**Background**

A maker of bench plasma cleaners needs its own dry scroll vacuum pump, sold with a hose kit. The pump empties a small chamber, which then runs on oxygen, so neither oil nor grease may touch the gas. Laboratory staff load damp samples and open the chamber many times a day.

**Goals**

- Displacement of at least 11 m³/h on every supply listed below.
- Base pressure of 0.02 mbar or lower.
- Starts with the chamber at atmospheric pressure, and runs continuously at inlet pressures up to 150 mbar.
- The operator can clear water vapour without it condensing inside.
- The chamber stays under vacuum when the pump stops.
- Once a year, everything that wears in the gas path is changed with hand tools, leaving shaft and motor in place.

**Constraints**

- 4,000 a year. Factory cost at most 1,200 euros, hose kit included.
- At most 480 mm long, 310 mm wide and 330 mm high, over all fittings.
- At most 30 kg with the hose kit. It is lifted onto the bench by a small hoist with one hook.
- Inlet on top, exhaust at the side, both ISO 2861 KF25. The exhaust pipe leads to atmosphere.
- The chamber has a plain 12.7 mm tube, so the kit joins KF25 to a hose of 12.7 mm bore.
- Single-phase mains, 100 to 127 V and 200 to 240 V, 50 or 60 Hz, through an IEC 60320 C14 inlet rated at 10 A.
- The cleaner controls the pump through a 15-way D-sub socket; service uses USB type B.
- Indoors, 10 to 40 °C. Gases are air, oxygen, argon and water vapour.

---

## What 11 m³/h and an open chamber ask for

At 1,800 rpm, 11 m³/h needs 102 cm³ a turn. I take a crank throw of 4 mm, walls 4 mm thick and ten half turns that grow by 8 mm each. With walls 31 mm high, the swept volume is 2π × 4 × 8 × 19 × 31 = 118 cm³, or 12.8 m³/h. A height of 26.7 mm would just reach the target and leave nothing for leakage.

Two load cases shape the machine:

- **Under vacuum**, air inside the bellows pushes the orbiting scroll at the fixed one: π/4 × 120² × 0.1 N/mm² = 1,130 N. When the inlet is vented, compressed gas pushes it back, so the thrust reverses.
- **Starting from air** takes an estimated 2.1 to 4.1 N m. At 4.1 N m the gas pushes the crank sideways with 4.1 / 0.004 = 1,025 N.

## Keeping grease out, and the pump inside its envelope

| Question | Chosen | Alternative | Why it loses |
|---|---|---|---|
| What stops the scroll spinning? | Metal bellows round the drive | Three small cranks at the rim | Their greased bearings lie in the gas |
| Which motor? | Magnet motor with inverter | Four-pole induction motor on the mains | Below 1,500 rpm at 50 Hz, so under 10.7 m³/h from these scrolls; and each mains voltage needs its own winding or connection |
| Where is the motor? | On the crankshaft | Beside or below, with a belt | 245 mm pump barrel plus 140 mm motor barrel is 385 mm, too wide and too high |
| Which bellows? | Hydroformed, welded at two ends | Edge-welded discs | Two welds for every fold; the cost aim rules it out |
| Housing metal? | Aluminium | Cast iron | 2.7 times as heavy; the 2.9 kg in hand would let only 1.7 kg of aluminium become iron |

The bellows bends sideways but is stiff in twist, so the scroll orbits without turning. Gas stays outside it; bearings and grease stay inside, in air.

## Two spirals that must not touch

The channel is 12.3 mm wide, which leaves 0.15 mm at each flank before anodising. A full bar across a wall gives 6 × (0.1 × 31² / 2) / 4² = 18 N/mm² at its root and bends its tip by 0.03 mm. A 3 mm wall would bend by 0.07 mm, half the gap.

PTFE seals bridge the tip gap. Each is 2 mm thick in a groove 1.95 mm deep, so with a 0.15 mm gap it floats by 0.1 mm and gas lifts it. The groove narrows to 1.8 mm at its inner end and briefly at each half turn, and grips the 1.9 mm strip there. The seal ends 22 mm short of its groove; a 1.2 m strip grows about 9 mm over 60 K.

The tip gap depends on many parts. It is gauged at assembly and set by a shim under the fixed scroll, in grades from 0.1 to 0.3 mm.

## A shaft sized for stiffness

Because the thrust reverses, crank and main journal each run in a preloaded pair of angular-contact bearings, 35 × 62 × 14 mm. The shaft is 35 mm in both pairs and mostly 40 mm between them. Where it enters the main pair, 1,025 N at mid-height of the spiral walls, 121 mm away, gives only 30 N/mm²; the diameter is there to limit tilt. The most stressed section is the front end of the 24 mm rotor seat: the tail bearing holds up to 1,025 × 135 / 140, about 1,000 N, and 93 mm away that gives 69 N/mm², before the step and keyway raise it.

The gas load turns with the shaft, so the outer rings are the tight ones: 0.045 mm in aluminium. The inner rings slip on and are clamped.

An iron weight opposite the crank and a smaller one behind the rotor cancel the orbiting mass and its couple. The rear one is brass because it lies against the magnets.

## Letting gas out, and damp air through

A rubber pad closes the 8 mm discharge hole and lifts 3 mm. Its opening, π × 8 × 3 = 75 mm², exceeds the hole's 50 mm². When flow stops, a light spring and the atmosphere close it.

For damp loads, a quarter turn of a knob admits air to a partly compressed pocket, so the exhaust valve opens before vapour condenses. A sprung ball stops gas blowing back.

## Ten amps at 100 V

At 4.1 N m the shaft takes 4.1 × 188.5 = 773 W. A plain rectifier, with a power factor near 0.65, would draw only about 650 W at 10 A. A boost stage therefore corrects the current, and gives the inverter the same link voltage on every supply.

The controller sits under the pump on a finned tray. A 150 mm fan in the cowl cools the fixed scroll, and slots in the base lead part of the air past the electronics.

## How the pieces are made at 4,000 a year

| Piece | Material | Process and what it asks |
|---|---|---|
| Housing | Aluminium A356 | Gravity die casting; a sand core, since the vacuum room widens behind its 200 mm register |
| End cover, tray | Aluminium A380 | Pressure die casting; even walls, draft |
| Both scrolls | Aluminium 6061-T6 | Forged, turned, milled; round channel ends |
| Crankshaft | Alloy steel 42CrMo4 | Turned, bearing seats ground |
| Counterweight, trim weight | Cast iron; brass CC754S | Cast, bored, keyed |
| Bellows | Stainless steel 316L | Hydroformed in thin plies, welded |
| Bellows flanges | Stainless steel 304 | Laser-cut; thin weld lips turned |
| Fittings, valve cover, ballast seat and spindle, hose adapter | Stainless steel 304 | Turned from bar |
| Tip seals | Filled PTFE | Cut from sheet |
| Stator and rotor cores | Electrical steel M400-50A | Stamped and interlocked |
| Slot liners, wedges | Aramid paper | Die-cut |
| Cowl, panel; knob | PC-ABS V0; acetal | Injection moulded; draft |
| Valve pad; keys | FKM; silicone | Compression moulded |

The cost aim also favours tools over machining: cover, tray and cowl leave their tools nearly finished. Bearings, fan, magnets, power parts, sockets, O-rings, screws, hose, clips and KF clamp are bought.

## Building from the bulkhead outwards

1. Shrink the wound stator into the housing. Fit the main bearings and their retainer.
2. Screw in the welded bellows.
3. Build crankshaft, crank bearings, orbiting scroll and counterweight as one unit and slide it in. A cone behind the scroll centres the bellows' front flange; six screws join them from the spiral side.
4. Add spacer, rotor, trim weight, nut and end cover with the tail bearing.
5. Fit the valves to the fixed scroll, choose the shim, and bolt the scroll on over register and dowel.
6. Add cowl with fan, knob, fittings and lifting eye, then the wired controller from below.

Service undoes the front: knob, exhaust fitting, cowl and fixed scroll. At the rear only a plug comes out, so that a key can turn the shaft by hand.

## Check against the brief

| Target | Verdict |
|---|---|
| 11 m³/h on every supply | Met by geometry: 12.8 m³/h at 1,800 rpm, set by the inverter |
| 0.02 mbar | To be tested |
| Start from atmosphere | To be tested; the motor's rated torque is an estimated 4.1 N m, no more than the start may take |
| Continuous at 150 mbar | To be tested, for heat |
| No oil or grease in the gas | Met: all shaft bearings lie behind the bellows |
| Air, oxygen, argon, water vapour | Mainly aluminium, stainless steel, PTFE and FKM meet the gas, and suit all four; cutting oil must be washed off before assembly |
| Water vapour | Ballast fitted; capacity to be tested |
| Chamber holds vacuum when stopped | Missed when the ballast is left open: it lets air in. Before release the ballast passage must get a normally closed solenoid valve, held open only while the pump runs; the model still lacks this valve. To be worked out: its bore, from the ballast flow; its place on the back of the fixed scroll, clear of the fan; and a switched 24 V output on the drive board, with a plug that parts when the scroll comes off. With the ballast shut, only leakage past the exhaust valve remains, to be tested |
| Yearly service | Met for tip seals and valve pad, which come out from the front; the bellows does not, so it must last as long as the pump, which isn't shown yet |
| 480 × 310 × 330 mm | Met: about 427 × 273 × 297 mm over plug, exhaust fitting and eye |
| 30 kg, one hook | Met: 27.1 kg, one M8 eye, a size rated at 140 kg upright; level hanging to be tested |
| KF25 ports, 12.7 mm hose | Met: 40 mm KF25 flanges, inlet on top, exhaust at the side; the hose's bore and the adapter's stub, measured outside, are both 12.7 mm |
| Mains, 10 A | To be tested; at 100 V drive and motor together must be at least 77% efficient |
| D-sub and USB | Met for the sockets: both reach through the panel; control and service through them are to be tested |
| 10 to 40 °C | To be tested |
| 1,200 euros | Not costed; prices for every piece and for assembly must be added up before release |

Weak spots still open:

- At the top of the torque estimate the motor has nothing in hand, and there is no blow-off valve to relieve the scrolls. The fixed scroll must get one, or the motor a stack longer than 50 mm.
- At full torque the scroll's tilt may close the tip gap by an estimated 0.12 mm. The gap is therefore set to at least 0.125 mm at its tightest place. That leaves 0.005 mm, with heat growth not counted, so it isn't shown to be enough: both movements must be worked out, and the gap widened with a thicker shim to suit.
- The bellows flexes 1,800 times a minute, or 216 million times in 2,000 hours. Its fatigue life needs a long test, and first a sum of the stress in its plies at 4 mm throw.
- The tail bearing is 0.02 mm tight when cold. At 80 °C the cover outgrows it by about 0.025 mm, so its ring may creep. The seat must be bored smaller, so that the cold fit is tight by more than that growth and its own tolerance together, with bearing clearance to match.

design.py (build123d, millimetres) builds the pieces and their assembly, and ends with product, the parts list, where each made piece names the folder of its shop programs. Its other words: bodies: what moves as one, the first standing still; joins: how the copies of a body hold; joints: a tree, each at 0 in the pose drawn; after: joints that move first; holds_by: the pair that keeps a setting, or hand, or load; loose: taken away before the rest moves; stops: copies that meet at the end of a range; couples: gears, screws, belts and cables; followers: pushed along until they touch; springs: their two ends; order: each copy with the way it comes from, and how far; show: about six seconds of the product at work; beside: lies by the product; yearly: how many are made in a year; spec: the ratings, loads, sizes and flows of such a product; harnesses: wires and cables with their ends, holds and runs, cut to length. Part 1 of 3:

FILE: design.py
"""Dry scroll vacuum pump, 12.8 m3/h at 1,800 rpm, with its hose kit."""
from functools import cache
from math import atan2, cos, degrees, pi, radians, sin, sqrt, tan

from build123d import *


AXIS_Z = 156  # the shaft above the floor; x = 0 is the joint between housing and fixed scroll
DRAFT, FORGE_DRAFT, STOCK, END_STOCK = 1.2, 3, 2, 4

# Scrolls: five turns of half circles
THROW, WRAP, WRAP_H, HALF_TURNS, GAP = 4, 4, 31, 10, 0.15  # the gap is before anodising; at the tips it is gauged, and set by the shim
STEP = THROW + WRAP
FIXED_WRAP = Pos(STEP, 0) * Rot(0, 0, 180)  # the fixed wall is the orbiting one, half a turn on
CHANNEL = WRAP + 2 * (THROW + GAP)
SWEPT_CM3 = 2 * pi * THROW * STEP * (2 * HALF_TURNS - 1) * WRAP_H / 1000
SEAL, SEAL_W, SEAL_GROOVE, SEAL_DEEP = 2, 1.9, 2.2, 1.95  # the seal floats by 0.1: gas gets under it and lifts it
PINCH, PINCH_L = 1.8, 4  # the groove narrows at each half turn, and keeps the seal from dropping out
GROOVE_START, GROOVE_SHORT, SEAL_SHORT = 70, 92, 108  # degrees; the seals end clear of the discharge hole and the rim screws' recesses
ORBIT_X, PLATE_D, PLATE_T, HUB_D, HUB_L = -16, 190, 10, 80, 33
TIP_X, FLOOR_X, BACK_X = ORBIT_X + GAP, ORBIT_X + GAP + WRAP_H, 25
REGISTER_D, REGISTER_PLAY, FLANGE_D, FLANGE_T, MOUTH_L = 200, 0.08, 234, 12, 76
SHIM, SHIM_BORE = 0.2, 212  # under the fixed scroll's flange; one of the grades 0.1 to 0.3, in steps of 0.025
LEAD_IN, BREAK = 1, 0.3  # chamfers: of close bores and spigots, and of cut edges that a hand meets
BOLT_R, BOLT_ANGLES, DOWEL_ANGLE = 111, (52, 128, 232, 308), 180
RIM_R, RIM_ANGLES, RIM_DOWEL = 88, range(30, 360, 60), 240
CORD, GROOVE_W, GROOVE_H, STRETCH = 3, 4, 2.25, 1  # stretched, the rings cling in their grooves
BODY_RING, FRONT_RING, REAR_RING = 202, 152, 105  # O-ring bores

# Ports: ISO 2861 KF25
KF_D, KF_RECESS, KF_DEEP, KF_RIM, KF_TAPER = 40, 26.2, 2.5, 3, 15
PORT_M, COVER_M, FINE, PORT_L, FITTING_H, FITTING_D, FITTING_AF, FITTING_BORE = 27, 33, 1.5, 11, 31, 37, 34, 20
PORT_CORD, GLAND_OVER, GLAND_H = 2, 5, 1.5
EXHAUST_LONGER = 12  # so that its flats stand outside the cowl
INLET, EYE, EXHAUST = (-82, -50, 91), (-123, 0, 103), (42, -107, -19)  # seats, from the axis

# Gas ballast and exhaust valve
BALLAST_X, BALLAST_ANGLE, BALLAST_FACE, BALLAST_FLOOR, BALLAST_D, BALLAST_OFF = 47, 144, 106, 88, 20, 5
SEAT_H, SEAT_D, SEAT_NOSE, SEAT_HOLE, SEAT_GLAND = 8, 8.8, 4.5, 2.5, 1.1
SPINDLE_H, STEM_D, STEM_H, STEM_FLAT, STEM_TAPER = 16, 9, 10, 2, 0.5
DETENT_R, DETENT_D, STOP_R, STOP_X, PAD_X = 93, 3.2, 101, 70.2, 72
VALVE_SEAT_X, VALVE_TOP_X, VALVE_D, VALVE_LIFT, PAD_T = 27, 58, 8, 3, 4
KNOB_D, KNOB_UNDER, CHECK_FLOOR, CHECK_TOP, FEED_X = 33, 17.5, 64, BALLAST_FLOOR - SEAT_H, BALLAST_X - BALLAST_OFF
DETENT_X, CHECK_R = BALLAST_X + 11.2, CHECK_TOP - 2.7  # where the two balls sit in their holes
SPIGOT_L = VALVE_TOP_X - VALVE_SEAT_X - PAD_T - VALVE_LIFT
SPINDLE_R = BALLAST_FLOOR + 0.05
NOTCH_R, NOTCH_Z = 5.5, STOP_R - SPINDLE_R - 2
VALVE_SPRING = (10, 0.6, VALVE_TOP_X - PORT_L - VALVE_SEAT_X - PAD_T)  # outside, wire, fitted length
CHECK_SPRING, DETENT_SPRING = (5, 0.3, CHECK_R - CHECK_FLOOR - 2.05), (3.8, 0.5, PAD_X - 5 - DETENT_X - 1.45)

# Drive line
MAIN, TAIL = (35, 62, 14), (15, 42, 13)  # bearings 7007 B, in preloaded pairs back to back, and 6302
PAIR, NIP = 2 * MAIN[2], 0.15  # the outer rings stand proud of their seats, so that the retainers clamp them
SHOULDER_D = MAIN[1] - 8  # the bore of what bears on an outer ring
CRANK_X = ORBIT_X - PLATE_T - HUB_L - NIP
WEIGHT_X, MAIN_X, BULKHEAD_X, MOTOR_X, STACK, TAIL_X, REAR_X = -67.5, -122, -146, -184, 50, -269, -283
WEIGHT, TRIM = (40, 25, 47, 46, 12), (24, 18, 35, 24, 8)  # bore, hub radius, lobe radius, length, key
KEY_H, KEY_DEEP = {8: 7, 12: 8}, {8: 4, 12: 5}  # DIN 6885, by the key's width
SLIP, NUT_M, HEX_AF, HEX_DEEP, PLUG_M = 0.01, 20, 4.05, 6, 8
PIN_TIGHT, SEAT_TIGHT, PAIR_TIGHT, STATOR_TIGHT = 0.02, 0.02, 0.045, 0.1  # steel in aluminium that runs at 80 C
PAIR_SEAT = MAIN[1] - PAIR_TIGHT  # the load turns with the shaft, so the outer rings are tight; the inner ones slip on and are clamped
SPACER = (42, MAIN[0] + 0.1, MAIN_X - PAIR - MOTOR_X)
KEYS = [(WEIGHT_X - WEIGHT[3] / 2, 28, WEIGHT[4]), (MOTOR_X - 36, 63, TRIM[4])]  # middle, length, width
# Diameter and rear end of each step behind the crank: collar, weight, bearings and spacer, rotor, relief, thread, tail bearing
SHAFT = [(d, x - CRANK_X) for d, x in ((51, WEIGHT_X), (WEIGHT[0] - 0.06, MAIN_X), (MAIN[0] - SLIP, MOTOR_X + 1.5),
                                       (TRIM[0] - 0.03, TAIL_X + 15), (17.5, TAIL_X + 12), (NUT_M, TAIL_X + 1), (TAIL[0] - SLIP, TAIL_X - TAIL[2] + 0.5))]
CRANK_L, CHEEK_D, CHEEK_L = PAIR - 0.5, 42, 5
RETAINER_D, RETAINER_R, RETAINER_T, BELLOWS_R, REAR_FLANGE_D, REAR_FLANGE_T, FRONT_FLANGE_T = 82, 35.5, 3, 46, 130, 6, 4
REAR_FLANGE_BORE = RETAINER_D + 1.5  # it passes over the retainer
RETAINER_ANGLES, BELLOWS_ANGLES, BELLOWS_DOWEL = range(45, 360, 90), range(0, 360, 60), 90
BELLOWS_D, BELLOWS_BORE, LIP_D, LIP_BORE, LIP_L = 136, 104, 103.8, 102, 6  # its cuffs are welded on a thin lip of each flange
BELLOWS_X = BULKHEAD_X + REAR_FLANGE_T + LIP_L / 2
BELLOWS_L = ORBIT_X - PLATE_T - FRONT_FLANGE_T - LIP_L / 2 - BELLOWS_X
PILOT = [(93, 17), (LIP_BORE - 0.2, 2), (LIP_BORE - 0.2, 0)]  # diameter and height of the cone that draws the front flange over to the scroll
STATOR_D, STATOR_BORE, SLOTS, SLOT_R, SLOT_MOUTH, MAGNET, MAGNET_R, LEAD_X, LOCK_X = 124, 70, 12, 37, 3, (4, 36), 24, MOTOR_X + 10, -198
MAGNET_SLOT = (MAGNET[0] + 0.3, MAGNET[1] + 0.6)  # the glue fills the room
SLOT, SLOT_CORNER = [(SLOT_R, -5.5), (52, -9.5), (52, 9.5), (SLOT_R, 5.5)], 2
LINER_T, LINER_OUT, WEDGE, WINDING_D, END_TURNS = 0.25, 3, (0.5, 7.5), 110, 18  # liners and wedges stand out of the stack at both ends
CUT_OUT, CUT_OUT_AT = (7, 3.6, 15), (5, -52.5, STACK + LINER_OUT + END_TURNS / 2)  # the thermal switch in the front end turns

# Housing, heights from the axis
BARREL_R, MOUTH_R, SEAT_R, FIN_PITCH, FIN_T = 70, 122.5, 66, 17.6, 3.2
FIN_X = (REAR_X - END_STOCK, -210, -140, -80, -6)
FIN_TIPS = {4: (83, 70, 81, 91, 93), 3: (98, 85, 99, 108, 106), 2: (107, 95, 107, 115, 113), 1: (111, 99, 112, 119, 117),
            0: (113, 100, 114, 120, 118), -1: (111, 99, 112, 119, 117), -2: (107, 95, 107, 115, 113)}
LOW_FIN = [(-244, 78), (-212, 75), (-188, 87), (-140, 96), (-80, 106), (-6, 105)]
COVER_SCREWS, COVER_T, COVER_WALL, SPIGOT_D = [(0, 82), (-84, -62), (84, -62)], 13, 4, STATOR_D - 0.1
SOLE, PAD_TOP, LINTEL, EAVES, BASE_X, BASE_L, BASE_W = -150, -138, -92, -72, -120, 200, 220
BASE_REAR, WINDOW_X, WINDOW_W, FAN_LEAD = -241, -122, 150, (-43, -127)
AIR_SLOTS, AIR_W, AIR_TOP, END_WALLS = range(-28, 43, 14), 8, -122, [(-12, 6), (-247, -228)]  # they lead the fan's air through the controller
FIELD, BOLT_SLOT, FIELD_Z = (-204, 42, 124, 36), (122, 72, 28, 9), 4 * FIN_PITCH + 1.4  # x, y, length, width
FEET = [(BASE_X + i * 109, j * 88) for i in (-1, 1) for j in (-1, 1)]
EARTH_POINT = (-228, -101)  # for a second earth wire, on the near rear foot pad

# Cowl and fan
COWL_L, COWL_WALL, COWL_LEAN, SHROUD_X, SHROUD_R, RIB_X, RIB_T = 80, 3, 10, 116, 83, 127, 3.2
COWL_ROWS = [(0, 123, 2, -146, 14), (COWL_L, 113, 0, -110, 92)]  # x, radius, its height, bottom, corner radius
RIB_STARTS = {3: 12, 2: 10, 1: 10, 0: 61, -1: 56, -2: 56, -3: 42}
RIB_ROOT, SHROUD_ROOT, SHUT_OFF = RIB_T / 2, 5, 4  # two radii; the draft where the mould's halves shut on each other
COWL_SCREWS = [(-90, 1.5 * FIN_PITCH), (90, -1.5 * FIN_PITCH)]
VENTS, VENT, VENT_PITCH, VENT_Z = 11, (8, 28), 10.5, -127
BADGE_X, BADGE_W, FAN_X, FAN_D, FAN_L, FAN_EAR_R = RIB_X - 3.5, 60, 65, 150, 50, 90

# Controller, heights from the floor
TRAY_Z, TRAY_T, BOARD_Z, BOARD_T, PANEL_Y, PANEL_T, PANEL_H, KEYPAD_GAP = 17, 3, 22.4, 1.6, -106, 2.5, 46.5, 4.5
PANEL_W, LEDGE = WINDOW_W + 6, 2.2  # the panel's ends stand in grooves, and its top before a ledge
LAMPS = [(-161.5 + 15 * i, 41) for i in range(8)]
BUTTONS = [(LAMPS[1][0], 29.5)] + [(x, 51.5) for x, _ in LAMPS[1:5]]
MAINS, USB, DSUB, JACK_PITCH, INLET_DEEP = (-182, 46.5), (-109.5, 29.5), (-73, 30.3), 33.3, 17
INLET_PINS, TAB_L = {"L": (-2, 7), "N": (-2, -7), "PE": (2, 0)}, 6
JACKS = [(DSUB[0] + side * JACK_PITCH / 2, DSUB[1]) for side in (-1, 1)]
KEY_TOP, KEY_TRAVEL, OVERLAY_T = KEYPAD_GAP + PANEL_T, 0.5, 0.2
OPENINGS, JACK_D = [(MAINS, 20, 27.5), (USB, 12.6, 11.6), (DSUB, 26.5, 10)], 3.2
OVERLAY, OVERLAY_OPENINGS = (WINDOW_W - 1, PANEL_H - 0.5), [(MAINS, 21.6, 27.5), *OPENINGS[1:]]  # the film clears the inlet's claws
SWITCH_H, PIP_GAP = 2.5, 0.3
KEY_HOLLOW = [(6, 0), (6, KEYPAD_GAP - 1.2), (4.6, KEYPAD_GAP - 1), (4.4, KEY_TOP - 2), (1.6, KEY_TOP - 2), (1.4, SWITCH_H + PIP_GAP), (0, SWITCH_H + PIP_GAP)]
TRAY_AT, PANEL_AT = Pos(BASE_X, 0, TRAY_Z), Pos(WINDOW_X, TRAY_Z)
TRAY_SCREWS = [(BASE_X + i * 85, j * 89) for i in (-1, 1) for j in (-1, 1)]
BOARD_SCREWS = [(-189, -74), (-189, 84), (-51, 84), (-51, -74), (-98, -80), (-189, -8)]  # the last earths the mains filter
KEYPAD_SCREWS = [(-161, 54), (-124, 41), (-86, 54), (-57, 54), (-134, 28)]
TAB_SCREWS, EARTH, MODULE = [(-183, -91), (-145, -90)], (-203, -30, 25), (-78, 50)
MODULE_ACCESS, MODULE_SCREWS = 6.5, [(MODULE[0] + side * 19.65, MODULE[1] - 0.8) for side in (-1, 1)]  # its own two holes
BOND, BODY_EARTH, BOND_TAB = (-203, 0, 25), (-222, -10, AXIS_Z + LINTEL), 14  # the housing's earth wire
MAINS_PLUG, MOTOR_PLUG, KEYPAD_PLUG, FAN_PLUG, KEYPAD_SOCKET = (-163, -72), (MODULE[0] - 7.8, 78), (-130, -56), (-58, -25), (-79, 56.5)
POWER_PINS, PIN_ROW = (20.7, 16, 11.3, 6.6, 0.1, -6.4, -11.1, -15.8, -20.5), 12.6  # pins 17 to 25 of the SDIP-25L module
# Power parts that lie on the tray: place of the screw, body, where the legs rise through the board, and their holes
FLAT_PACKS = {"Bridge": (Pos(-188, 28) * Rot(0, 0, 90), (22, 18.6, 3.5), [(x, -18) for x in (7.62, 2.54, -2.54, -7.62)], 1.6),
              "Boost transistor": (Pos(-163, 78), (10, 16, 4.6), [(-2.54, -16), (0, -21), (2.54, -16)], 1.2),
              "Boost diode": (Pos(-148, 78), (10, 16, 4.6), [(-2.54, -16), (2.54, -16)], 1.2)}
SINK_SCREWS = MODULE_SCREWS + [(place.position.X, place.position.Y) for place, *_ in FLAT_PACKS.values()]
LINK, LINK_PITCH, WELL = (-118, 59.5), 27, (24, 42)  # the two link capacitors, and the tray's well under their pins
TRAY_FINS, TRAY_FIN = range(-56, 71, 14), (124, 3, 7)
BOARD_OUTLINE = [(-195, -80), (-122, -80), (-122, -103), (-50, -103), (-50, -80), (-45, -80), (-45, 90), (-195, 90)]
KEYPAD_OUTLINE = [(-167, 37), (-156, 37), (-156, 22), (-129, 22), (-129, 37), (-52, 37), (-52, 61), (-167, 61)]

# Hose kit
HOSE_D, HOSE_BORE, HELIX_D, HOSE_PITCH, ADAPTER_H, ADAPTER_BORE = 19, 12.7, 16.4, 5, 33, 10
HOSE_PATH = [(-18, -172), (-90, -188), (-153, -196), (-221, -189), (-281, -166), (-332, -121), (-372, -50), (-378, 21), (-353, 88), (-300, 156)]


def polar(r, angle):
    return r * cos(radians(angle)), r * sin(radians(angle))


def station(x, y=0, z=0):
    """A place on the pump's axis, with its own z along that axis and its own y upward."""
    return Location(Plane((x, y, AXIS_Z + z), (0, 1, 0), (1, 0, 0)))


def on_panel(x, z, out=0):
    return Location(Plane((x, PANEL_Y - out, z), (1, 0, 0), (0, -1, 0)))


FLIP = Rot(0, 180, 0)
EXHAUST_PORT = Location(Plane((EXHAUST[1], EXHAUST[2], EXHAUST[0]), (0, 0, 1), (-1, 0, 0)))
BALLAST_PORT = Location(Plane((0, 0, BALLAST_X), (0, 0, 1), (*polar(1, BALLAST_ANGLE), 0)))


def rod(d, z0, z1, at=(0, 0)):
    return Solid.make_cylinder(d / 2, abs(z1 - z0), Plane((*at, min(z0, z1))))


def brick(x0, x1, y0, y1, z0, z1):
    return Solid.make_box(x1 - x0, y1 - y0, z1 - z0, Plane((x0, y0, z0)))


def post(d, z0, z1, at=(0, 0), draft=FORGE_DRAFT):
    """A drafted round, d across at its free end z1."""
    h = abs(z1 - z0)
    return Solid.make_cone(d / 2 + h * tan(radians(draft)), d / 2, h, Plane((*at, z0), z_dir=(0, 0, z1 - z0)))


def turned(*profile):
    with BuildPart() as p:
        with BuildSketch(Plane.XZ):
            Polygon(*profile, align=None)
        revolve(axis=Axis.Z)
    return p.part


def ring(d, bore, h):
    return turned((bore / 2, 0), (d / 2, 0), (d / 2, h), (bore / 2, h))


def coil(d, wire, length):
    return ring(d, d - 2 * wire, length)


def ring_groove(bore, z):
    return Pos(0, 0, z) * ring(bore + STRETCH + 2 * GROOVE_W, bore + STRETCH, GROOVE_H)


def lead_in(d, z, way):
    """The chamfer of a bore that starts at z and runs that way."""
    return post(d, z, z + way * LEAD_IN, draft=45)


def port(thread, deep):
    """A tapped port below z = 0, with the gland of its O-ring."""
    return [rod(thread + GLAND_OVER, -GLAND_H, 0), rod(thread, -PORT_L - 2, 0), rod(thread - FINE, -deep, 0)]


def drawn(outline, half, draft=DRAFT, radius=0):
    """An outline in the housing's parting plane, drawn to both sides with draft."""
    with BuildPart() as p:
        with BuildSketch(Plane.XZ):
            Polygon(*outline, align=None)
            if radius:
                fillet(vertices(), radius)
        extrude(amount=half, taper=draft)
        mirror(about=Plane.XZ)
    return p.part


def spiral_point(k, angle, offset=0):
    """A point of half turn k, which runs clockwise and outward, so many degrees from its start."""
    x, y = polar(STEP * (k + 1) + offset, 180 * (k + 1) - angle)
    return x + STEP * (1 - k % 2), y


def spiral_arcs(start=0, short=0):
    return [(k, start * (k == 0), 180 - short * (k == HALF_TURNS - 1)) for k in range(HALF_TURNS)]


def between_pinches():
    ends = [degrees(PINCH_L / 2 / STEP / (k + 1)) for k in range(HALF_TURNS)]
    return [(k, a + ends[k], b - ends[k]) for k, a, b in spiral_arcs(0, GROOVE_SHORT)[1:]]


def spiral(width, z0, z1, arcs=spiral_arcs()):
    """A band with round ends along the scroll's centre line."""
    with BuildPart() as p:
        with BuildSketch(Plane.XY.offset(z0)):
            with BuildLine():
                for side in (-width / 2, width / 2):
                    for k, a, b in arcs:
                        ThreePointArc(*(spiral_point(k, t, side) for t in (a, (a + b) / 2, b)))
                for k, t, way in ((*arcs[0][:2], -1), (*arcs[-1][::2], 1)):
                    SagittaArc(spiral_point(k, t, width / 2), spiral_point(k, t, -width / 2), way * width / 2)
            make_face()
        extrude(amount=z1 - z0, dir=(0, 0, 1))
    return p.part


def seal_groove(z):
    return [spiral(PINCH, z, z + SEAL_DEEP, spiral_arcs(GROOVE_START, GROOVE_SHORT))] + [spiral(SEAL_GROOVE, z, z + SEAL_DEEP, [arc]) for arc in between_pinches()]


def rounded_plate(plan, edge, taper, z):
    """A fin or rib: its plan cut from a tapered plate, with the free edge rounded."""
    with BuildPart() as p:
        extrude(Pos(0, 0, -6) * plan, 12, dir=(0, 0, 1))
        add(taper, mode=Mode.INTERSECT)
        fillet([e for e in p.edges() if abs((e % 0.5).Z) < 0.5 and edge.distance_to(((e @ 0.5).X, (e @ 0.5).Y, 0)) < 0.01], 1.4)
    return Pos(0, 0, z) * p.part


def fin(k, tips):
    wide = max(y for _, y in tips) + 1
    root = FIN_T / 2 + wide * tan(radians(DRAFT))
    with BuildSketch() as plan:
        with BuildLine():
            edge = Spline(*tips)
            Polyline(tips[-1], (tips[-1][0], 0), (tips[0][0], 0), tips[0])
        make_face()
    return rounded_plate(plan.sketch, edge, drawn([(-300, -root), (10, -root), (10, root), (-300, root)], wide + 2), k * FIN_PITCH)


def along_x(outline, x0, x1):
    return Solid.extrude(Plane.YZ.offset(x0) * outline.face(), (x1 - x0, 0, 0))


def rounded(points, radius):
    with BuildSketch() as s:
        Polygon(*points, align=None)
        fillet(s.vertices(), radius)
    return s.sketch


@cache
def housing_shell():
    with BuildPart() as p:
        with BuildSketch():
            with BuildLine():
                ThreePointArc((END_STOCK, MOUTH_R), (-80, 99), (-160, BARREL_R))
                Polyline((-160, BARREL_R), (REAR_X - END_STOCK, BARREL_R), (REAR_X - END_STOCK, 0), (END_STOCK, 0), (END_STOCK, MOUTH_R))
            make_face()
        revolve(axis=Axis.X)
    return p.part.rotate(Axis.X, 90)


@cache
def controller_room():
    """The hollow of the base, open below, with a pillar in each corner"""
    low = SOLE - 30
    with BuildPart() as p:
        with BuildSketch(Plane((BASE_X, 0, low))):
            Rectangle(BASE_L - 11, BASE_W - 22)
            with GridLocations(BASE_L - 11, BASE_W - 22, 2, 2):
                Rectangle(30, 32, mode=Mode.SUBTRACT)
        extrude(amount=125, taper=1.5)
        add(along_x(rounded([(-120, low - 9), (120, low - 9), (120, EAVES - 7), (0, EAVES + 8), (-120, EAVES - 7)], 3), -250, 0), mode=Mode.INTERSECT)
        with BuildSketch(Plane((BASE_X, 0, low))):
            Rectangle(BASE_L + 30, 110)
        extrude(amount=LINTEL - low, taper=1.5)
        for y, top, size in ((PANEL_T / 2, LINTEL, (PANEL_W + 1.2, PANEL_T + 1)), (9, LINTEL - LEDGE, (WINDOW_W, 16))):
            with BuildSketch(Plane((WINDOW_X, PANEL_Y + y, top))):
                Rectangle(*size)
            extrude(amount=low - top, taper=-0.6)
        add(housing_shell(), mode=Mode.SUBTRACT)
    return p.part


def housing_base():
    half, left, right, low = BASE_W / 2, BASE_X - BASE_L / 2 - 2, BASE_X + BASE_L / 2 + 2, SOLE - 4
    with BuildPart() as p:
        add(drawn([(left - 20, low), (4, low), (4, PAD_TOP + 2), (left - 20, PAD_TOP + 2)], half))
        with BuildSketch(Plane.XY.offset(low)):
            add(rounded([(BASE_REAR, 0), (left - 16, -half), (END_STOCK, -half), (END_STOCK, half), (left - 16, half)], 16))
        extrude(amount=30, mode=Mode.INTERSECT)
        add(drawn([(left, low), (right, low), (right, LINTEL - 2), (4, LINTEL - 2), (4, 0), (left, 0)], half, radius=3))
        add(drawn([(BASE_REAR, low), (3, low), (3, EAVES), (left + 8, EAVES + 14), (BASE_REAR, EAVES - 12)], 60))
        add(along_x(rounded([(-130, -200), (130, -200), (130, EAVES - 2), (0, EAVES + 14), (-130, EAVES - 2)], 3), -250, END_STOCK), mode=Mode.INTERSECT)
        for side in (Plane.XZ, Plane.XZ.rotated((0, 0, 180))):  # a groove under each eave
            with BuildSketch(side.offset(half - 6)):
                with Locations((-113 * side.x_dir.X, LINTEL + 9.5)):
                    RectangleRounded(210, 10, 2)
            extrude(amount=7, taper=-6, mode=Mode.SUBTRACT)
        with BuildSketch(Plane.XZ.offset(-PANEL_Y)):
            with Locations((WINDOW_X, LINTEL - 40)):
                Rectangle(WINDOW_W, 80)
        extrude(amount=17, taper=-DRAFT, mode=Mode.SUBTRACT)
    return p.part


@cache
def housing_outside():
    """The casting's outer form, with stock on the faces that are machined."""
    fins = [fin(k, list(zip(FIN_X, tips))) for k, tips in FIN_TIPS.items()] + [fin(-3, LOW_FIN)]
    rear = REAR_X - END_STOCK
    ear = along_x(rounded([(-95, -20), (-95, -73), (0, -75.5), (95, -73), (95, -20)], 11), rear, -230)
    with BuildPart() as p:
        add(housing_shell())
        add(housing_base())
        add(fins + [f.mirror(Plane.XZ) for f in fins])
        for x0, x1 in ((rear - 4, -269), (-251, -237)):
            add(ear & drawn([(x0, -80), (x1, -80), (x1, -34), (x0, -34)], 96))
        add(drawn([(-275, -71.5), (-245, -71.5), (-245, -64), (-275, -64)], 76))
        add(along_x(rounded([(-17, 50), (17, 50), (17, 94), (0, 96), (-17, 94)], 11), rear, -230)
            & drawn([(rear - 20, 60), (-235, 60), (-243, 98.5), (rear - 20, 98.5)], 18, 8, 9))
        with BuildSketch(Plane.XZ):
            with BuildLine():
                ThreePointArc((EYE[0] + 11.5, EYE[2] + STOCK), (EYE[0] + 20, 86), (EYE[0] + 42, 68))
                Polyline((EYE[0] + 42, 68), (EYE[0], 60), (EYE[0], EYE[2] + STOCK + 0.5), (EYE[0] + 11.5, EYE[2] + STOCK))
            make_face()
        revolve(axis=Axis(EYE, (0, 0, 1)))
        with BuildSketch(Plane((*INLET[:2], 4 * FIN_PITCH))):
            Circle(22)
            Polygon(polar(22, -4), (25.5, -INLET[1]), (-25.5, -INLET[1]), polar(22, 184), align=None)
        boss = extrude(amount=30, mode=Mode.PRIVATE)
        add(boss & drawn([(-120, 0), (-40, 0), (-40, INLET[2] + 3), (-120, INLET[2] + 3)], 80))
    return p.part


def housing_inside(stock=0):
    """Vacuum room, bearing hub and motor room"""
    register, seat, stator, hub = REGISTER_D / 2 - stock, PAIR_SEAT / 2 - stock, STATOR_D / 2 - stock, HUB_D / 2
    floor, nose, shoulder, back = BULKHEAD_X + stock, MAIN_X - NIP + stock, MAIN_X - PAIR + stock, BULKHEAD_X - 10
    with BuildPart() as p:
        add(Rot(0, 90, 0) * turned(
            (0, 30), (register, 30), (register, stock - 6), (104, -10), (104, -36), (91, -80), (71, -141), (SEAT_R, BULKHEAD_X + 3), (SEAT_R, floor),
            (hub, floor), (hub, nose), (seat, nose), (seat, shoulder), (SHOULDER_D / 2, shoulder), (SHOULDER_D / 2, back), (58, back),
            (58, MOTOR_X - stock), (stator, MOTOR_X - stock), (stator, REAR_X - 30), (0, REAR_X - 30)))
        add(rod(40, INLET[2] - 19, INLET[2] + 9, INLET[:2]), mode=Mode.SUBTRACT)
    return p.part


def make_housing():
    face = Pos(0, 0, -AXIS_Z) * station(0)
    axial = [rod(6, -15, 0, polar(BOLT_R, a)) for a in BOLT_ANGLES] + [rod(5 - PIN_TIGHT, -10, 0, polar(BOLT_R, DOWEL_ANGLE))]
    axial += [rod(4, MAIN_X - 9, MAIN_X, polar(RETAINER_R, a)) for a in RETAINER_ANGLES]
    axial += [rod(5, BULKHEAD_X - 13, BULKHEAD_X, polar(BELLOWS_R, a)) for a in BELLOWS_ANGLES]
    axial += [rod(4 - PIN_TIGHT, BULKHEAD_X - 7, BULKHEAD_X, polar(BELLOWS_R, BELLOWS_DOWEL))] + [rod(6, REAR_X, REAR_X + 15, at) for at in COVER_SCREWS]
    axial += [lead_in(REGISTER_D, 0, -1), lead_in(PAIR_SEAT, MAIN_X - NIP, -1), lead_in(STATOR_D, REAR_X, 1)]
    with BuildPart() as p:
        add(housing_outside())
        add([housing_inside(), controller_room()], mode=Mode.SUBTRACT)
        add(brick(REAR_X, 0, -150, 150, SOLE, 150), mode=Mode.INTERSECT)
        add([face * hole for hole in axial] + [Pos(INLET) * cut for cut in (*port(PORT_M, 36), rod(FITTING_D + 2, 0, 15))], mode=Mode.SUBTRACT)
        add([rod(30, EYE[2], EYE[2] + 5, EYE[:2]), rod(8, EYE[2] - 16, EYE[2], EYE[:2]), rod(14, -80, -50, (LEAD_X, 0)), face * rod(12, -10, 0, FAN_LEAD)], mode=Mode.SUBTRACT)
        add([rod(4, SOLE, PAD_TOP + 3, at) for at in (*FEET, EARTH_POINT)] + [rod(4, SOLE, TRAY_Z - AXIS_Z + 11, at) for at in TRAY_SCREWS], mode=Mode.SUBTRACT)
        add([rod(6, -BARREL_R - 1, 1 - STATOR_D / 2, (LOCK_X, 0)), rod(4, LINTEL, LINTEL + 9, BODY_EARTH[:2])], mode=Mode.SUBTRACT)
        add([brick(*wall, y - AIR_W / 2, y + AIR_W / 2, SOLE, AIR_TOP) for wall in END_WALLS for y in AIR_SLOTS], mode=Mode.SUBTRACT)
        with BuildSketch(Plane.XY.offset(SOLE)):  # seat of the tray
            with Locations((BASE_X, 0)):
                RectangleRounded(BASE_L - 11, BASE_W - 22, 6)
        extrude(amount=TRAY_Z - AXIS_Z - SOLE, mode=Mode.SUBTRACT)
        with BuildSketch(Plane((BASE_X, 0, SOLE))):  # slots for M8 hold-down bolts
            with GridLocations(2 * BOLT_SLOT[0], 2 * BOLT_SLOT[1], 2, 2):
                SlotOverall(*BOLT_SLOT[2:])
        extrude(amount=PAD_TOP - SOLE + 3, mode=Mode.SUBTRACT)
        with BuildSketch(Plane((FIELD[0], 0, FIELD_Z))):  # name fields in the top fins
            with GridLocations(0, 2 * FIELD[1], 1, 2):
                SlotOverall(*FIELD[2:])
        extrude(amount=4, mode=Mode.SUBTRACT)
    return p.part


def cover_outline():
    with BuildSketch() as s:
        with BuildLine():
            Polyline((0, 96), (17, 94), (17, 74), (84, 72))
            ThreePointArc((84, 72), (114, 0), (106, -42))
            Polyline((106, -42), (95, -48), (95, -73), (0, -75))
            mirror(about=Plane.YZ)
        make_face()
        fillet([v for v in s.vertices() if abs(v.X) > 1 and (v.Y > 90 or v.Y < -70)], 11)
        fillet([v for v in s.vertices() if round(v.Y) in (72, 74, -42, -48)], 5)
    return s.sketch


def make_end_cover():
    """z = 0 bears on the housing."""
    with BuildPart() as p:
        extrude(cover_outline(), -COVER_T, dir=(0, 0, 1), taper=3)
        fillet(p.edges().group_by(Axis.Z)[0], 1.5)
        with BuildSketch(Plane.XY.offset(-COVER_T)):
            add(Face(cover_outline().wire().offset_2d(-3.8)))
            with GridLocations(0, FIN_PITCH, 1, 7):
                Rectangle(FLANGE_D, 3, mode=Mode.SUBTRACT)
        extrude(amount=COVER_T - COVER_WALL, dir=(0, 0, 1), taper=3, mode=Mode.SUBTRACT)
        add([rod(SPIGOT_D, 0, 4) - post(STATOR_D - 8, 4, 0), post(TAIL[1] + 9, 0, TAIL_X - REAR_X), post(2 * PLUG_M, -COVER_WALL, -COVER_T)])
        add([rod(PLUG_M, -COVER_T, 1), lead_in(TAIL[1] - SEAT_TIGHT, TAIL_X - REAR_X, -1)], mode=Mode.SUBTRACT)  # a plugged hole for a key to the shaft
        add([rod(TAIL[1] - SEAT_TIGHT, 1, 20), post(34, 1, 0.5)] + [rod(6.6, -6, 0, at) for at in COVER_SCREWS], mode=Mode.SUBTRACT)
    return p.part


def ridge(width, top, r0, r1):
    """A round-backed rib on the fixed scroll's back, along +z of a port, whose +x is the forging's pull."""
    r, low = width / 2, FLANGE_T - 2 - top
    with BuildPart() as p:
        with BuildSketch(Plane.XY.offset(r0)):
            with BuildLine():
                a, foot = polar(r, 90 - FORGE_DRAFT), r - low * tan(radians(FORGE_DRAFT + 0.2))
                ThreePointArc(a, (r, 0), (a[0], -a[1]))
                Polyline(a, (low, foot), (low, -foot), (a[0], -a[1]))
            make_face()
        extrude(amount=r1 - r0, dir=(0, 0, 1))
        for z, way in ((r0, 1), (r1, -1)):
            split(bisect_by=Plane((low, 0, z), z_dir=(-sin(radians(FORGE_DRAFT)), 0, way * cos(radians(FORGE_DRAFT)))))
    return p.part


@cache
def fixed_scroll_back():
    """The forged back: fins, valve boss, port ribs and cowl posts"""
    with BuildPart() as p:
        add([post(REGISTER_D - 4, FLANGE_T - 2, BACK_X), post(50, BACK_X, VALVE_TOP_X + STOCK)])
        add([post(12, FLANGE_T - 2, COWL_L - COWL_WALL + STOCK, at) for at in COWL_SCREWS])
        add([EXHAUST_PORT * ridge(38, EXHAUST[0], -26, 4), EXHAUST_PORT * Pos(-3, 4) * ridge(24, EXHAUST[0] - 3, -112, -15)])
        add([BALLAST_PORT * ridge(30, BALLAST_X, 72, BALLAST_FACE + 4), BALLAST_PORT * Pos(-BALLAST_OFF, 0) * ridge(16, FEED_X, 15, 85)])
        add(BALLAST_PORT * Pos(20, 0) * ridge(14, BALLAST_X + 20, 83, BALLAST_FACE + 5))
        with BuildSketch(Plane.XY.offset(BACK_X)):
            for angle in (*range(0, 121, 15), *range(240, 331, 15)):
                with Locations(Rot(0, 0, angle) * Pos(68, 0)):
                    SlotOverall(54, 7)
        extrude(amount=28, taper=FORGE_DRAFT)
    return p.part


def make_fixed_scroll():
    """Gas enters the channel at the rim and leaves by the valve on the axis"""
    feed = BALLAST_PORT * Pos(-BALLAST_OFF, 0)
    with BuildPart() as p:
        add([rod(REGISTER_D - REGISTER_PLAY, TIP_X, SHIM), rod(FLANGE_D, SHIM, FLANGE_T)])
        chamfer(p.edges().sort_by(Axis.Z)[0], LEAD_IN)
        add(fixed_scroll_back() & rod(FLANGE_D, 0, 90))
        add(spiral(CHANNEL, TIP_X, FLOOR_X), mode=Mode.SUBTRACT)
        with BuildSketch(Plane((-STEP * HALF_TURNS, 0, TIP_X))):
            Rectangle(CHANNEL, MOUTH_L, align=(Align.CENTER, Align.MIN))
        extrude(amount=-TIP_X - 1, mode=Mode.SUBTRACT)
        add([FIXED_WRAP * cut for cut in seal_groove(TIP_X)] + [ring_groove(BODY_RING, 0)], mode=Mode.SUBTRACT)
        add([rod(6.6, 0, FLANGE_T, polar(BOLT_R, a)) for a in BOLT_ANGLES] + [rod(5.03, 0, FLANGE_T, polar(BOLT_R, DOWEL_ANGLE))], mode=Mode.SUBTRACT)
        add([rod(VALVE_D, 0, VALVE_SEAT_X), rod(56, VALVE_TOP_X, VALVE_TOP_X + 5)], mode=Mode.SUBTRACT)
        add([Pos(0, 0, VALVE_TOP_X) * cut for cut in port(COVER_M, VALVE_TOP_X - VALVE_SEAT_X)], mode=Mode.SUBTRACT)
        add([EXHAUST_PORT * cut for cut in (*port(PORT_M, 17), rod(14, EXHAUST[1], 0, (-3, 4)), brick(FLANGE_T - EXHAUST[0], 30, -25, 25, 0, 9))], mode=Mode.SUBTRACT)
        add([BALLAST_PORT * cut for cut in (rod(BALLAST_D, BALLAST_FLOOR, 120), brick(FLANGE_T - BALLAST_X, 40, -20, 20, BALLAST_FACE, 120), brick(PAD_X - BALLAST_X, 40, -9, 9, 80, 120))], mode=Mode.SUBTRACT)
        add([feed * rod(SEAT_D, CHECK_TOP, BALLAST_FLOOR), feed * rod(7, CHECK_FLOOR + 3, BALLAST_FLOOR), feed * rod(5.3, CHECK_FLOOR, BALLAST_FLOOR),
             feed * rod(4, 30, CHECK_FLOOR), rod(3, 0, FEED_X, polar(33, BALLAST_ANGLE))], mode=Mode.SUBTRACT)
        add([rod(d, x, PAD_X, polar(r, BALLAST_ANGLE))
             for d, x, r in ((4, BALLAST_X, STOP_R), (7.5, STOP_X, STOP_R), (4.2, BALLAST_X, DETENT_R), (5, PAD_X - 7, DETENT_R))], mode=Mode.SUBTRACT)
        top = COWL_L - COWL_WALL
        add([cut for at in COWL_SCREWS for cut in (rod(16, top, top + 5, at), rod(5, top - 11, top, at))], mode=Mode.SUBTRACT)
    return p.part


def make_orbiting_scroll():
    """z = 0 is the floor of the spiral"""
    end = -PLATE_T - HUB_L
    with BuildPart() as p:
        add([rod(PLATE_D, -PLATE_T, 0), rod(HUB_D, end, -PLATE_T), spiral(WRAP, 0, WRAP_H)])
        add(turned((0, -PLATE_T - PILOT[0][1]), *((d / 2, -PLATE_T - h) for d, h in PILOT), (0, -PLATE_T)))
        add([*seal_groove(WRAP_H - SEAL_DEEP), ring_groove(FRONT_RING, -PLATE_T)], mode=Mode.SUBTRACT)
        add([rod(PAIR_SEAT, end, end + PAIR - NIP), lead_in(PAIR_SEAT, end, 1), rod(SHOULDER_D, end, end + PAIR + 7)], mode=Mode.SUBTRACT)
        add([rod(4, end, end + 9, polar(RETAINER_R, a)) for a in RETAINER_ANGLES] + [rod(4 - PIN_TIGHT, -PLATE_T, 0, polar(RIM_R, RIM_DOWEL))], mode=Mode.SUBTRACT)
        add([rod(d, -deep, 0, polar(RIM_R, a)) for a in RIM_ANGLES for d, deep in ((4.5, PLATE_T), (8, 4.5))], mode=Mode.SUBTRACT)
    return p.part


def make_tip_seal():
    return spiral(SEAL_W, 0, SEAL, spiral_arcs(GROOVE_START, SEAL_SHORT))


def make_shim():
    with BuildPart() as p:
        add(ring(FLANGE_D, SHIM_BORE, SHIM))
        add([rod(6.6, 0, SHIM, polar(BOLT_R, a)) for a in BOLT_ANGLES] + [rod(5.2, 0, SHIM, polar(BOLT_R, DOWEL_ANGLE))], mode=Mode.SUBTRACT)
    return p.part


def make_bellows():
    return ring(BELLOWS_D, BELLOWS_BORE, BELLOWS_L)


def make_rear_flange():
    with BuildPart() as p:
        add([ring(REAR_FLANGE_D, REAR_FLANGE_BORE, REAR_FLANGE_T), ring(LIP_D, LIP_BORE, REAR_FLANGE_T + LIP_L)])
        add([rod(5.5, 0, REAR_FLANGE_T, polar(BELLOWS_R, a)) for a in BELLOWS_ANGLES], mode=Mode.SUBTRACT)
        add([ring_groove(REAR_RING, 0), rod(4.03, 0, REAR_FLANGE_T, polar(BELLOWS_R, BELLOWS_DOWEL))], mode=Mode.SUBTRACT)
    return p.part


def make_front_flange():
    with BuildPart() as p:
        add([ring(PLATE_D, LIP_BORE, FRONT_FLANGE_T), Pos(0, 0, -LIP_L) * ring(LIP_D, LIP_BORE, LIP_L)])
        add([rod(4, 0, FRONT_FLANGE_T, polar(RIM_R, a)) for a in RIM_ANGLES] + [rod(4.03, 0, FRONT_FLANGE_T, polar(RIM_R, RIM_DOWEL))], mode=Mode.SUBTRACT)
    return p.part


def make_crankshaft():
    """z = 0 is the crank's shoulder"""
    with BuildPart() as p:
        add([rod(MAIN[0] - SLIP, 0, CRANK_L, (0, THROW)), rod(CHEEK_D, -CHEEK_L, 0, (0, THROW))])
        add([rod(d, z0, z1) for (d, z1), (_, z0) in zip(SHAFT, [(0, -CHEEK_L)] + SHAFT)])
        chamfer([p.edges().sort_by(Axis.Z)[end] for end in (0, -1)], 0.8)
        add(rod(8, CRANK_L - 16, CRANK_L, (0, THROW)), mode=Mode.SUBTRACT)
        with Locations((0, 0, SHAFT[-1][1])):  # centre hole, and a socket to turn the pump by hand
            add([post(0, 0, 5, draft=30), rod(4.2, 0, HEX_DEEP + 2), hexagon(HEX_AF, 0, HEX_DEEP)], mode=Mode.SUBTRACT)
        for (x, length, width), bore in zip(KEYS, (WEIGHT[0], TRIM[0])):
            with BuildSketch(Plane((0, KEY_DEEP[width] - bore / 2, x - CRANK_X), (0, 0, 1), (0, -1, 0))):
                SlotOverall(length, width)
            extrude(amount=KEY_H[width], mode=Mode.SUBTRACT)
    return p.part


def keyed_bore(bore, key, length):
    return [rod(bore, -5, length + 5), brick(-key / 2, key / 2, KEY_DEEP[key] - KEY_H[key] - 0.3 - bore / 2, 0, -5, length + 5)]


def weight_blank(hub, lobe, length, way):
    with BuildPart() as p:
        with BuildSketch(Plane.XY.offset(-STOCK)) as s:
            Circle(lobe)
            split(bisect_by=Plane((0, 0, 0), z_dir=(0, way, 0)))
            Circle(hub)
            fillet([v for v in s.vertices() if abs(v.Y) < 0.1], 3)
        extrude(amount=length + 2 * STOCK, taper=1.2)
    return p.part


def weight(bore, hub, lobe, length, key, way):
    with BuildPart() as p:
        add(weight_blank(hub, lobe, length, way))
        add(rod(3 * lobe, 0, length), mode=Mode.INTERSECT)
        add(keyed_bore(bore, key, length), mode=Mode.SUBTRACT)
    return p.part


def make_counterweight():
    with BuildPart() as p:  # opposite the crank
        add(weight(*WEIGHT, -1))
        add(Pos(0, 0, WEIGHT[3] / 2) * Rot(-90, 0, 0) * rod(6, 0, 30), mode=Mode.SUBTRACT)
    return p.part


def make_trim_weight():
    return weight(*TRIM, 1)  # cancels the couple; of brass, as it lies on the magnets


def make_retainer():
    with BuildPart() as p:
        add(ring(RETAINER_D, SHOULDER_D, RETAINER_T))
        add([rod(4.5, 0, RETAINER_T, polar(RETAINER_R, a)) for a in RETAINER_ANGLES], mode=Mode.SUBTRACT)
    return p.part


def make_crank_washer():
    return turned((4.5, 0), (CHEEK_D / 2, 0), (CHEEK_D / 2, 6), (9, 6), (4.5, 1.5))


def make_spacer():
    return ring(*SPACER)


def lined_slot():
    return offset(rounded(SLOT, SLOT_CORNER), -LINER_T)


def make_slot_liner():
    room = lined_slot()
    with BuildPart() as p:
        with BuildSketch(Plane.XY.offset(-LINER_OUT)):
            add(rounded(SLOT, SLOT_CORNER))
            add(room, mode=Mode.SUBTRACT)
            with Locations((SLOT_R, 0)):
                Rectangle(2, SLOT_MOUTH, mode=Mode.SUBTRACT)
        extrude(amount=STACK + 2 * LINER_OUT)
    return p.part


def make_slot_wedge():
    return brick(SLOT_R + LINER_T, SLOT_R + LINER_T + WEDGE[0], -WEDGE[1] / 2, WEDGE[1] / 2, -LINER_OUT, STACK + LINER_OUT)


def make_stator_core():
    with BuildPart() as p:  # a shrink fit; a set screw in the notch holds it when hot
        with BuildSketch():
            Circle((STATOR_D + STATOR_TIGHT) / 2)
            with Locations((0, -STATOR_D / 2)):
                Rectangle(6.4, 4, mode=Mode.SUBTRACT)
            Circle(STATOR_BORE / 2, mode=Mode.SUBTRACT)
            with PolarLocations(0, SLOTS):
                add(rounded(SLOT, SLOT_CORNER), mode=Mode.SUBTRACT)
            with PolarLocations(STATOR_BORE / 2, SLOTS):
                Rectangle(6, SLOT_MOUTH, mode=Mode.SUBTRACT)
        extrude(amount=STACK)
    return p.part


def make_stator_winding():
    room = lined_slot()
    with BuildPart() as p:
        with BuildSketch(Plane.XY.offset(-LINER_OUT)):
            with PolarLocations(0, SLOTS):
                add(room)
            with PolarLocations(SLOT_R + LINER_T, SLOTS):
                Rectangle(2 * WEDGE[0], 14, mode=Mode.SUBTRACT)
        extrude(amount=STACK + 2 * LINER_OUT)
        with Locations((0, 0, -LINER_OUT - END_TURNS), (0, 0, STACK + LINER_OUT)):
            add(ring(WINDING_D, STATOR_BORE + 6, END_TURNS))
        with Locations(Pos(CUT_OUT_AT) * Pos(0, -1)):
            Box(CUT_OUT[0], CUT_OUT[1] + 2, CUT_OUT[2], mode=Mode.SUBTRACT)
    return p.part


def make_rotor_core():
    with BuildPart() as p:
        with BuildSketch():
            Circle(STATOR_BORE / 2 - 0.6)
            with PolarLocations(MAGNET_R, 4):
                Rectangle(*MAGNET_SLOT, mode=Mode.SUBTRACT)
        extrude(amount=STACK)
        add(keyed_bore(TRIM[0], TRIM[4], STACK), mode=Mode.SUBTRACT)
    return p.part


def kf_flange(face, tube, bore):
    """The profile of a KF25 flange, from its tube over the rim to its bore."""
    back, floor, rim, recess = face - KF_RIM, face - KF_DEEP, KF_D / 2, KF_RECESS / 2
    taper = [(r, back - (rim - r) * tan(radians(KF_TAPER))) for r in (tube / 2, rim - BREAK)]
    return [*taper, (rim, taper[1][1] + BREAK), (rim, face - BREAK), (rim - BREAK, face),
            (recess + BREAK, face), (recess, face - BREAK), (recess, floor), (bore / 2 + BREAK, floor), (bore / 2, floor - BREAK)]


def threaded_end(thread):
    """Chamfer, thread, relief and the land for the O-ring, below z = 0."""
    r = thread / 2
    return [(r - 1.2, -PORT_L), (r, 1.2 - PORT_L), (r, -4.5), (r - 1.2, -4.5), (r - 1.2, -GLAND_H), (r, -GLAND_H), (r, 0)]


def make_port_fitting(longer=0):
    with BuildPart() as p:
        add(turned((FITTING_BORE / 2, -PORT_L), *threaded_end(PORT_M), (FITTING_D / 2 - BREAK, 0), (FITTING_D / 2, BREAK),
                   (FITTING_D / 2, 10 + longer), (14, 14 + longer), *kf_flange(FITTING_H + longer, 28, FITTING_BORE)))
        add([Rot(0, 0, a) * brick(FITTING_AF / 2, 25, -15, 15, 2 + longer, 14 + longer) for a in (0, 180)], mode=Mode.SUBTRACT)
    return p.part


def make_exhaust_fitting():
    return make_port_fitting(EXHAUST_LONGER)


def make_valve_cover():
    with BuildPart() as p:  # its spigot guides and stops the pad; holes for a 14 mm pin spanner
        add(turned((0, -SPIGOT_L), (4, -SPIGOT_L), (4, -PORT_L), *threaded_end(COVER_M), (22, 0), (22, 4), (0, 4)))
        add([rod(5.3, -SPIGOT_L, 13 - SPIGOT_L), rod(4, 0, 4, (7, 0)), rod(4, 0, 4, (-7, 0))], mode=Mode.SUBTRACT)
    return p.part


def make_valve_pad():
    return turned((0, 0), (8, 0), (8, PAD_T), (2.5, PAD_T), (2.5, PAD_T + 12), (0, PAD_T + 12))


def make_ballast_seat():
    """It slips into its pocket: an O-ring round its nose, the check ball below, an M3 thread to draw it out"""
    with BuildPart() as p:
        add([rod(SEAT_D - 0.1, 0, SEAT_H - SEAT_GLAND), rod(SEAT_NOSE, 0, SEAT_H - 0.1)])
        add([rod(SEAT_HOLE, 0, SEAT_H), rod(3, SEAT_H / 2, SEAT_H)], mode=Mode.SUBTRACT)
    return p.part


def make_ballast_spindle():
    """Its air hole meets the seat's after a quarter turn; the stop screw lies in the notch"""
    with BuildPart() as p:
        add([rod(BALLAST_D - 0.08, 0, SPINDLE_H), post(STEM_D, SPINDLE_H, SPINDLE_H + STEM_H, draft=STEM_TAPER)])
        add([rod(2, 0, SPINDLE_H, (0, BALLAST_OFF)), brick(-5, 5, STEM_FLAT, 5, SPINDLE_H, 30)], mode=Mode.SUBTRACT)
        with BuildSketch(Plane.XY.offset(NOTCH_Z)):
            Polygon((-2, 2), (-2, -15), (15, -15), (15, 2), align=None)
            Circle(NOTCH_R, mode=Mode.SUBTRACT)
            fillet([v for v in vertices() if abs(v.X) + abs(v.Y) < 9], 1.6)
        extrude(amount=SPINDLE_H - NOTCH_Z, mode=Mode.SUBTRACT)
        add([Rot(0, 0, a) * Pos(0, 0, DETENT_R - SPINDLE_R) * Rot(0, 90, 0) * rod(DETENT_D, BALLAST_D / 2 - 1.5, 12) for a in (0, -90)], mode=Mode.SUBTRACT)
    return p.part


def knob_outside():
    with BuildPart() as p:
        add(post(KNOB_D - 0.2, KNOB_UNDER, KNOB_UNDER + 4, draft=DRAFT))
        fillet(p.edges().sort_by(Axis.Z)[-1], 1.2)
        with BuildSketch(Plane.XY.offset(KNOB_UNDER)):
            RectangleRounded(7.5, 39, 2)
        extrude(amount=11, taper=4)
        fillet(p.edges().group_by(Axis.Z)[-1], 0.8)
    return p.part


def make_knob():
    """z = 0 is the end of its hub."""
    roof = KNOB_UNDER + 2
    with BuildPart() as p:
        add(knob_outside())
        add(post(KNOB_D - 5, KNOB_UNDER, roof), mode=Mode.SUBTRACT)
        with BuildSketch(Plane.XY.offset(KNOB_UNDER)):
            for y, length in ((-12.3, 10), (-1.1, 5.6), (11.4, 11.8)):
                with Locations((0, y)):
                    Rectangle(3.4, length)
        extrude(amount=8.5, taper=3, mode=Mode.SUBTRACT)
        with BuildSketch():
            Circle(STEM_D / 2 + 2.25)
            split(bisect_by=Plane((0, STEM_FLAT + 1.9, 0), z_dir=(0, -1, 0)))
        extrude(amount=roof, taper=-1)
        with BuildSketch():
            Circle(STEM_D / 2 + 0.05)
            split(bisect_by=Plane((0, STEM_FLAT + 0.05, 0), z_dir=(0, -1, 0)))
        extrude(amount=roof, taper=STEM_TAPER, mode=Mode.SUBTRACT)
        with BuildSketch():  # a spring ring squeezes the slit hub on the stem, and the knob pulls off by hand
            Rectangle(2.5, 2 * STEM_D)
        extrude(amount=STEM_H, taper=1, mode=Mode.SUBTRACT)
    return p.part

def cowl_form(inset=0, edge=14, rows=COWL_ROWS):
    with BuildPart() as p:
        for x, r, lift, bottom, corner in rows:
            centre = Vector((r - corner + (bottom + corner - lift) * sin(radians(COWL_LEAN))) / cos(radians(COWL_LEAN)), bottom + corner)
            a = Vector(0, lift) + polar(r - inset, -COWL_LEAN)
            b, c, d = (centre + polar(corner - inset, t) for t in (-COWL_LEAN, -50, -90))
            with BuildSketch(Plane.XY.offset(x - inset if x else 0)):
                with BuildLine():
                    mirror([Line(a, b), ThreePointArc(b, c, d)], Plane.YZ)
                    ThreePointArc(a, (0, lift + r - inset), (-a.X, a.Y))
                    Line(d, (-d.X, d.Y))
                make_face()
        loft(ruled=True)
        if edge:
            fillet(p.edges().group_by(Axis.Z)[-1], edge - inset)
    return p.part


def cowl_rib(k, start):
    """It grows out of the cowl's side at x = start; the middle five bridge the fan."""
    z, bridge = k * FIN_PITCH, abs(k) < 3
    r, lift = (a + (b - a) * start / COWL_L for a, b in zip(COWL_ROWS[0][1:3], COWL_ROWS[1][1:3]))
    w = sqrt(r ** 2 - (z - lift) ** 2) if k > -2 else (r + (z - lift) * sin(radians(COWL_LEAN))) / cos(radians(COWL_LEAN))
    nose = [(96, 98), (RIB_X - 2, 81), (RIB_X, 20)] if bridge else [(102, 80)]
    side = [(start - 8, w), (79, w - 1.6), *nose]
    with BuildSketch() as plan:
        Polygon(*[(x, -y) for x, y in side], *side[::-1], align=None)
        fillet([v for v in plan.vertices() if v.X > start], 20)
        fillet([v for v in plan.vertices() if v.X < start], 4)
    root = RIB_T / 2 + RIB_X * tan(radians(0.55))
    plate = rounded_plate(plan.sketch, plan.wire(), drawn([(0, -root), (130, -RIB_T / 2), (130, RIB_T / 2), (0, root)], 130, 0), z)
    return Plane.YZ.location.inverse() * plate


@cache
def cowl_outside():
    hood = cowl_form(edge=0, rows=[(0, 124.5, 2, -146, 14), (72, 112.5, 0.4, -113, 84)])
    pad = cowl_form(edge=0, rows=[(0, 122, 2, -146, 14), (66, 117.3, 0.4, -116, 72)]) & brick(-130, 0, -2.3 * FIN_PITCH, 0.3 * FIN_PITCH, 0, COWL_L)
    with BuildPart() as p:
        add(post(2 * SHROUD_R - 5, COWL_L - 2, SHROUD_X, draft=SHUT_OFF).rotate(Axis.Z, -90))
        fillet(p.edges().sort_by(Axis.Z)[-1], 2)
        add(cowl_form())
        fillet(p.edges(Select.NEW), SHROUD_ROOT)
        add([cowl_rib(k, start) for k, start in RIB_STARTS.items()])
        fillet(p.edges(Select.NEW), RIB_ROOT)
        add(pad)  # it lies round the exhaust
        add(hood.split(Plane((0, 97, 0), z_dir=(0, 1, -0.02))))
        with BuildSketch(Plane.XY.offset(BADGE_X)):  # name plate
            RectangleRounded(BADGE_W, 2 * FIN_PITCH, 1)
        extrude(amount=2.5, taper=3)
    return p.part


@cache
def cowl_inside():
    ears = [polar(FAN_EAR_R, a) for a in range(0, 360, 90)]
    with BuildPart() as p:  # with four bosses for the fan
        add(cowl_form(COWL_WALL))
        add(post(2 * (SHROUD_R - COWL_WALL) - 5, COWL_L - 9, SHROUD_X + 2, draft=SHUT_OFF).rotate(Axis.Z, -45))
        fillet(p.edges(Select.NEW), SHROUD_ROOT + COWL_WALL)
        add([post(7.5, COWL_L - 1, FAN_X + 3, at, 1) for at in ears], mode=Mode.SUBTRACT)
        fillet(p.edges(Select.NEW), COWL_WALL / 2)
        add([post(2.7, FAN_X, COWL_L - 2, at, 0.5) for at in ears])
        for deep in (BADGE_X - SHROUD_X, 0):  # room behind the name plate
            with BuildSketch(Plane.XY.offset(BADGE_X - deep)):
                Rectangle(BADGE_W + 0.2 + 2 * deep * tan(radians(SHUT_OFF)), 2 * FIN_PITCH - RIB_T + 2 * deep * tan(radians(DRAFT)))
        loft(ruled=True)
    return p.part


def cowl_ports():
    """A round opening for the exhaust, and a keyhole for the knob; both are drawn to the same side."""
    lean = abs(cos(radians(BALLAST_ANGLE)))
    with BuildPart() as p:
        for x, grow in ((-70, 1), (-160, 1.12)):
            with BuildSketch(Plane((x, polar(117, BALLAST_ANGLE)[1], BALLAST_X), (0, 0, 1), (-1, 0, 0))):
                Ellipse((KNOB_D + 1) / 2 * grow, (KNOB_D + 1) / 2 * lean * grow)
        loft(ruled=True)
        with BuildSketch(Plane((-70, polar(117, BALLAST_ANGLE)[1] + 8, BALLAST_X), (0, 0, 1), (-1, 0, 0))):
            RectangleRounded(11, 18, 2)
        extrude(amount=90, taper=-1)
    return [EXHAUST_PORT * post(42, 60, -12, draft=1), p.part]
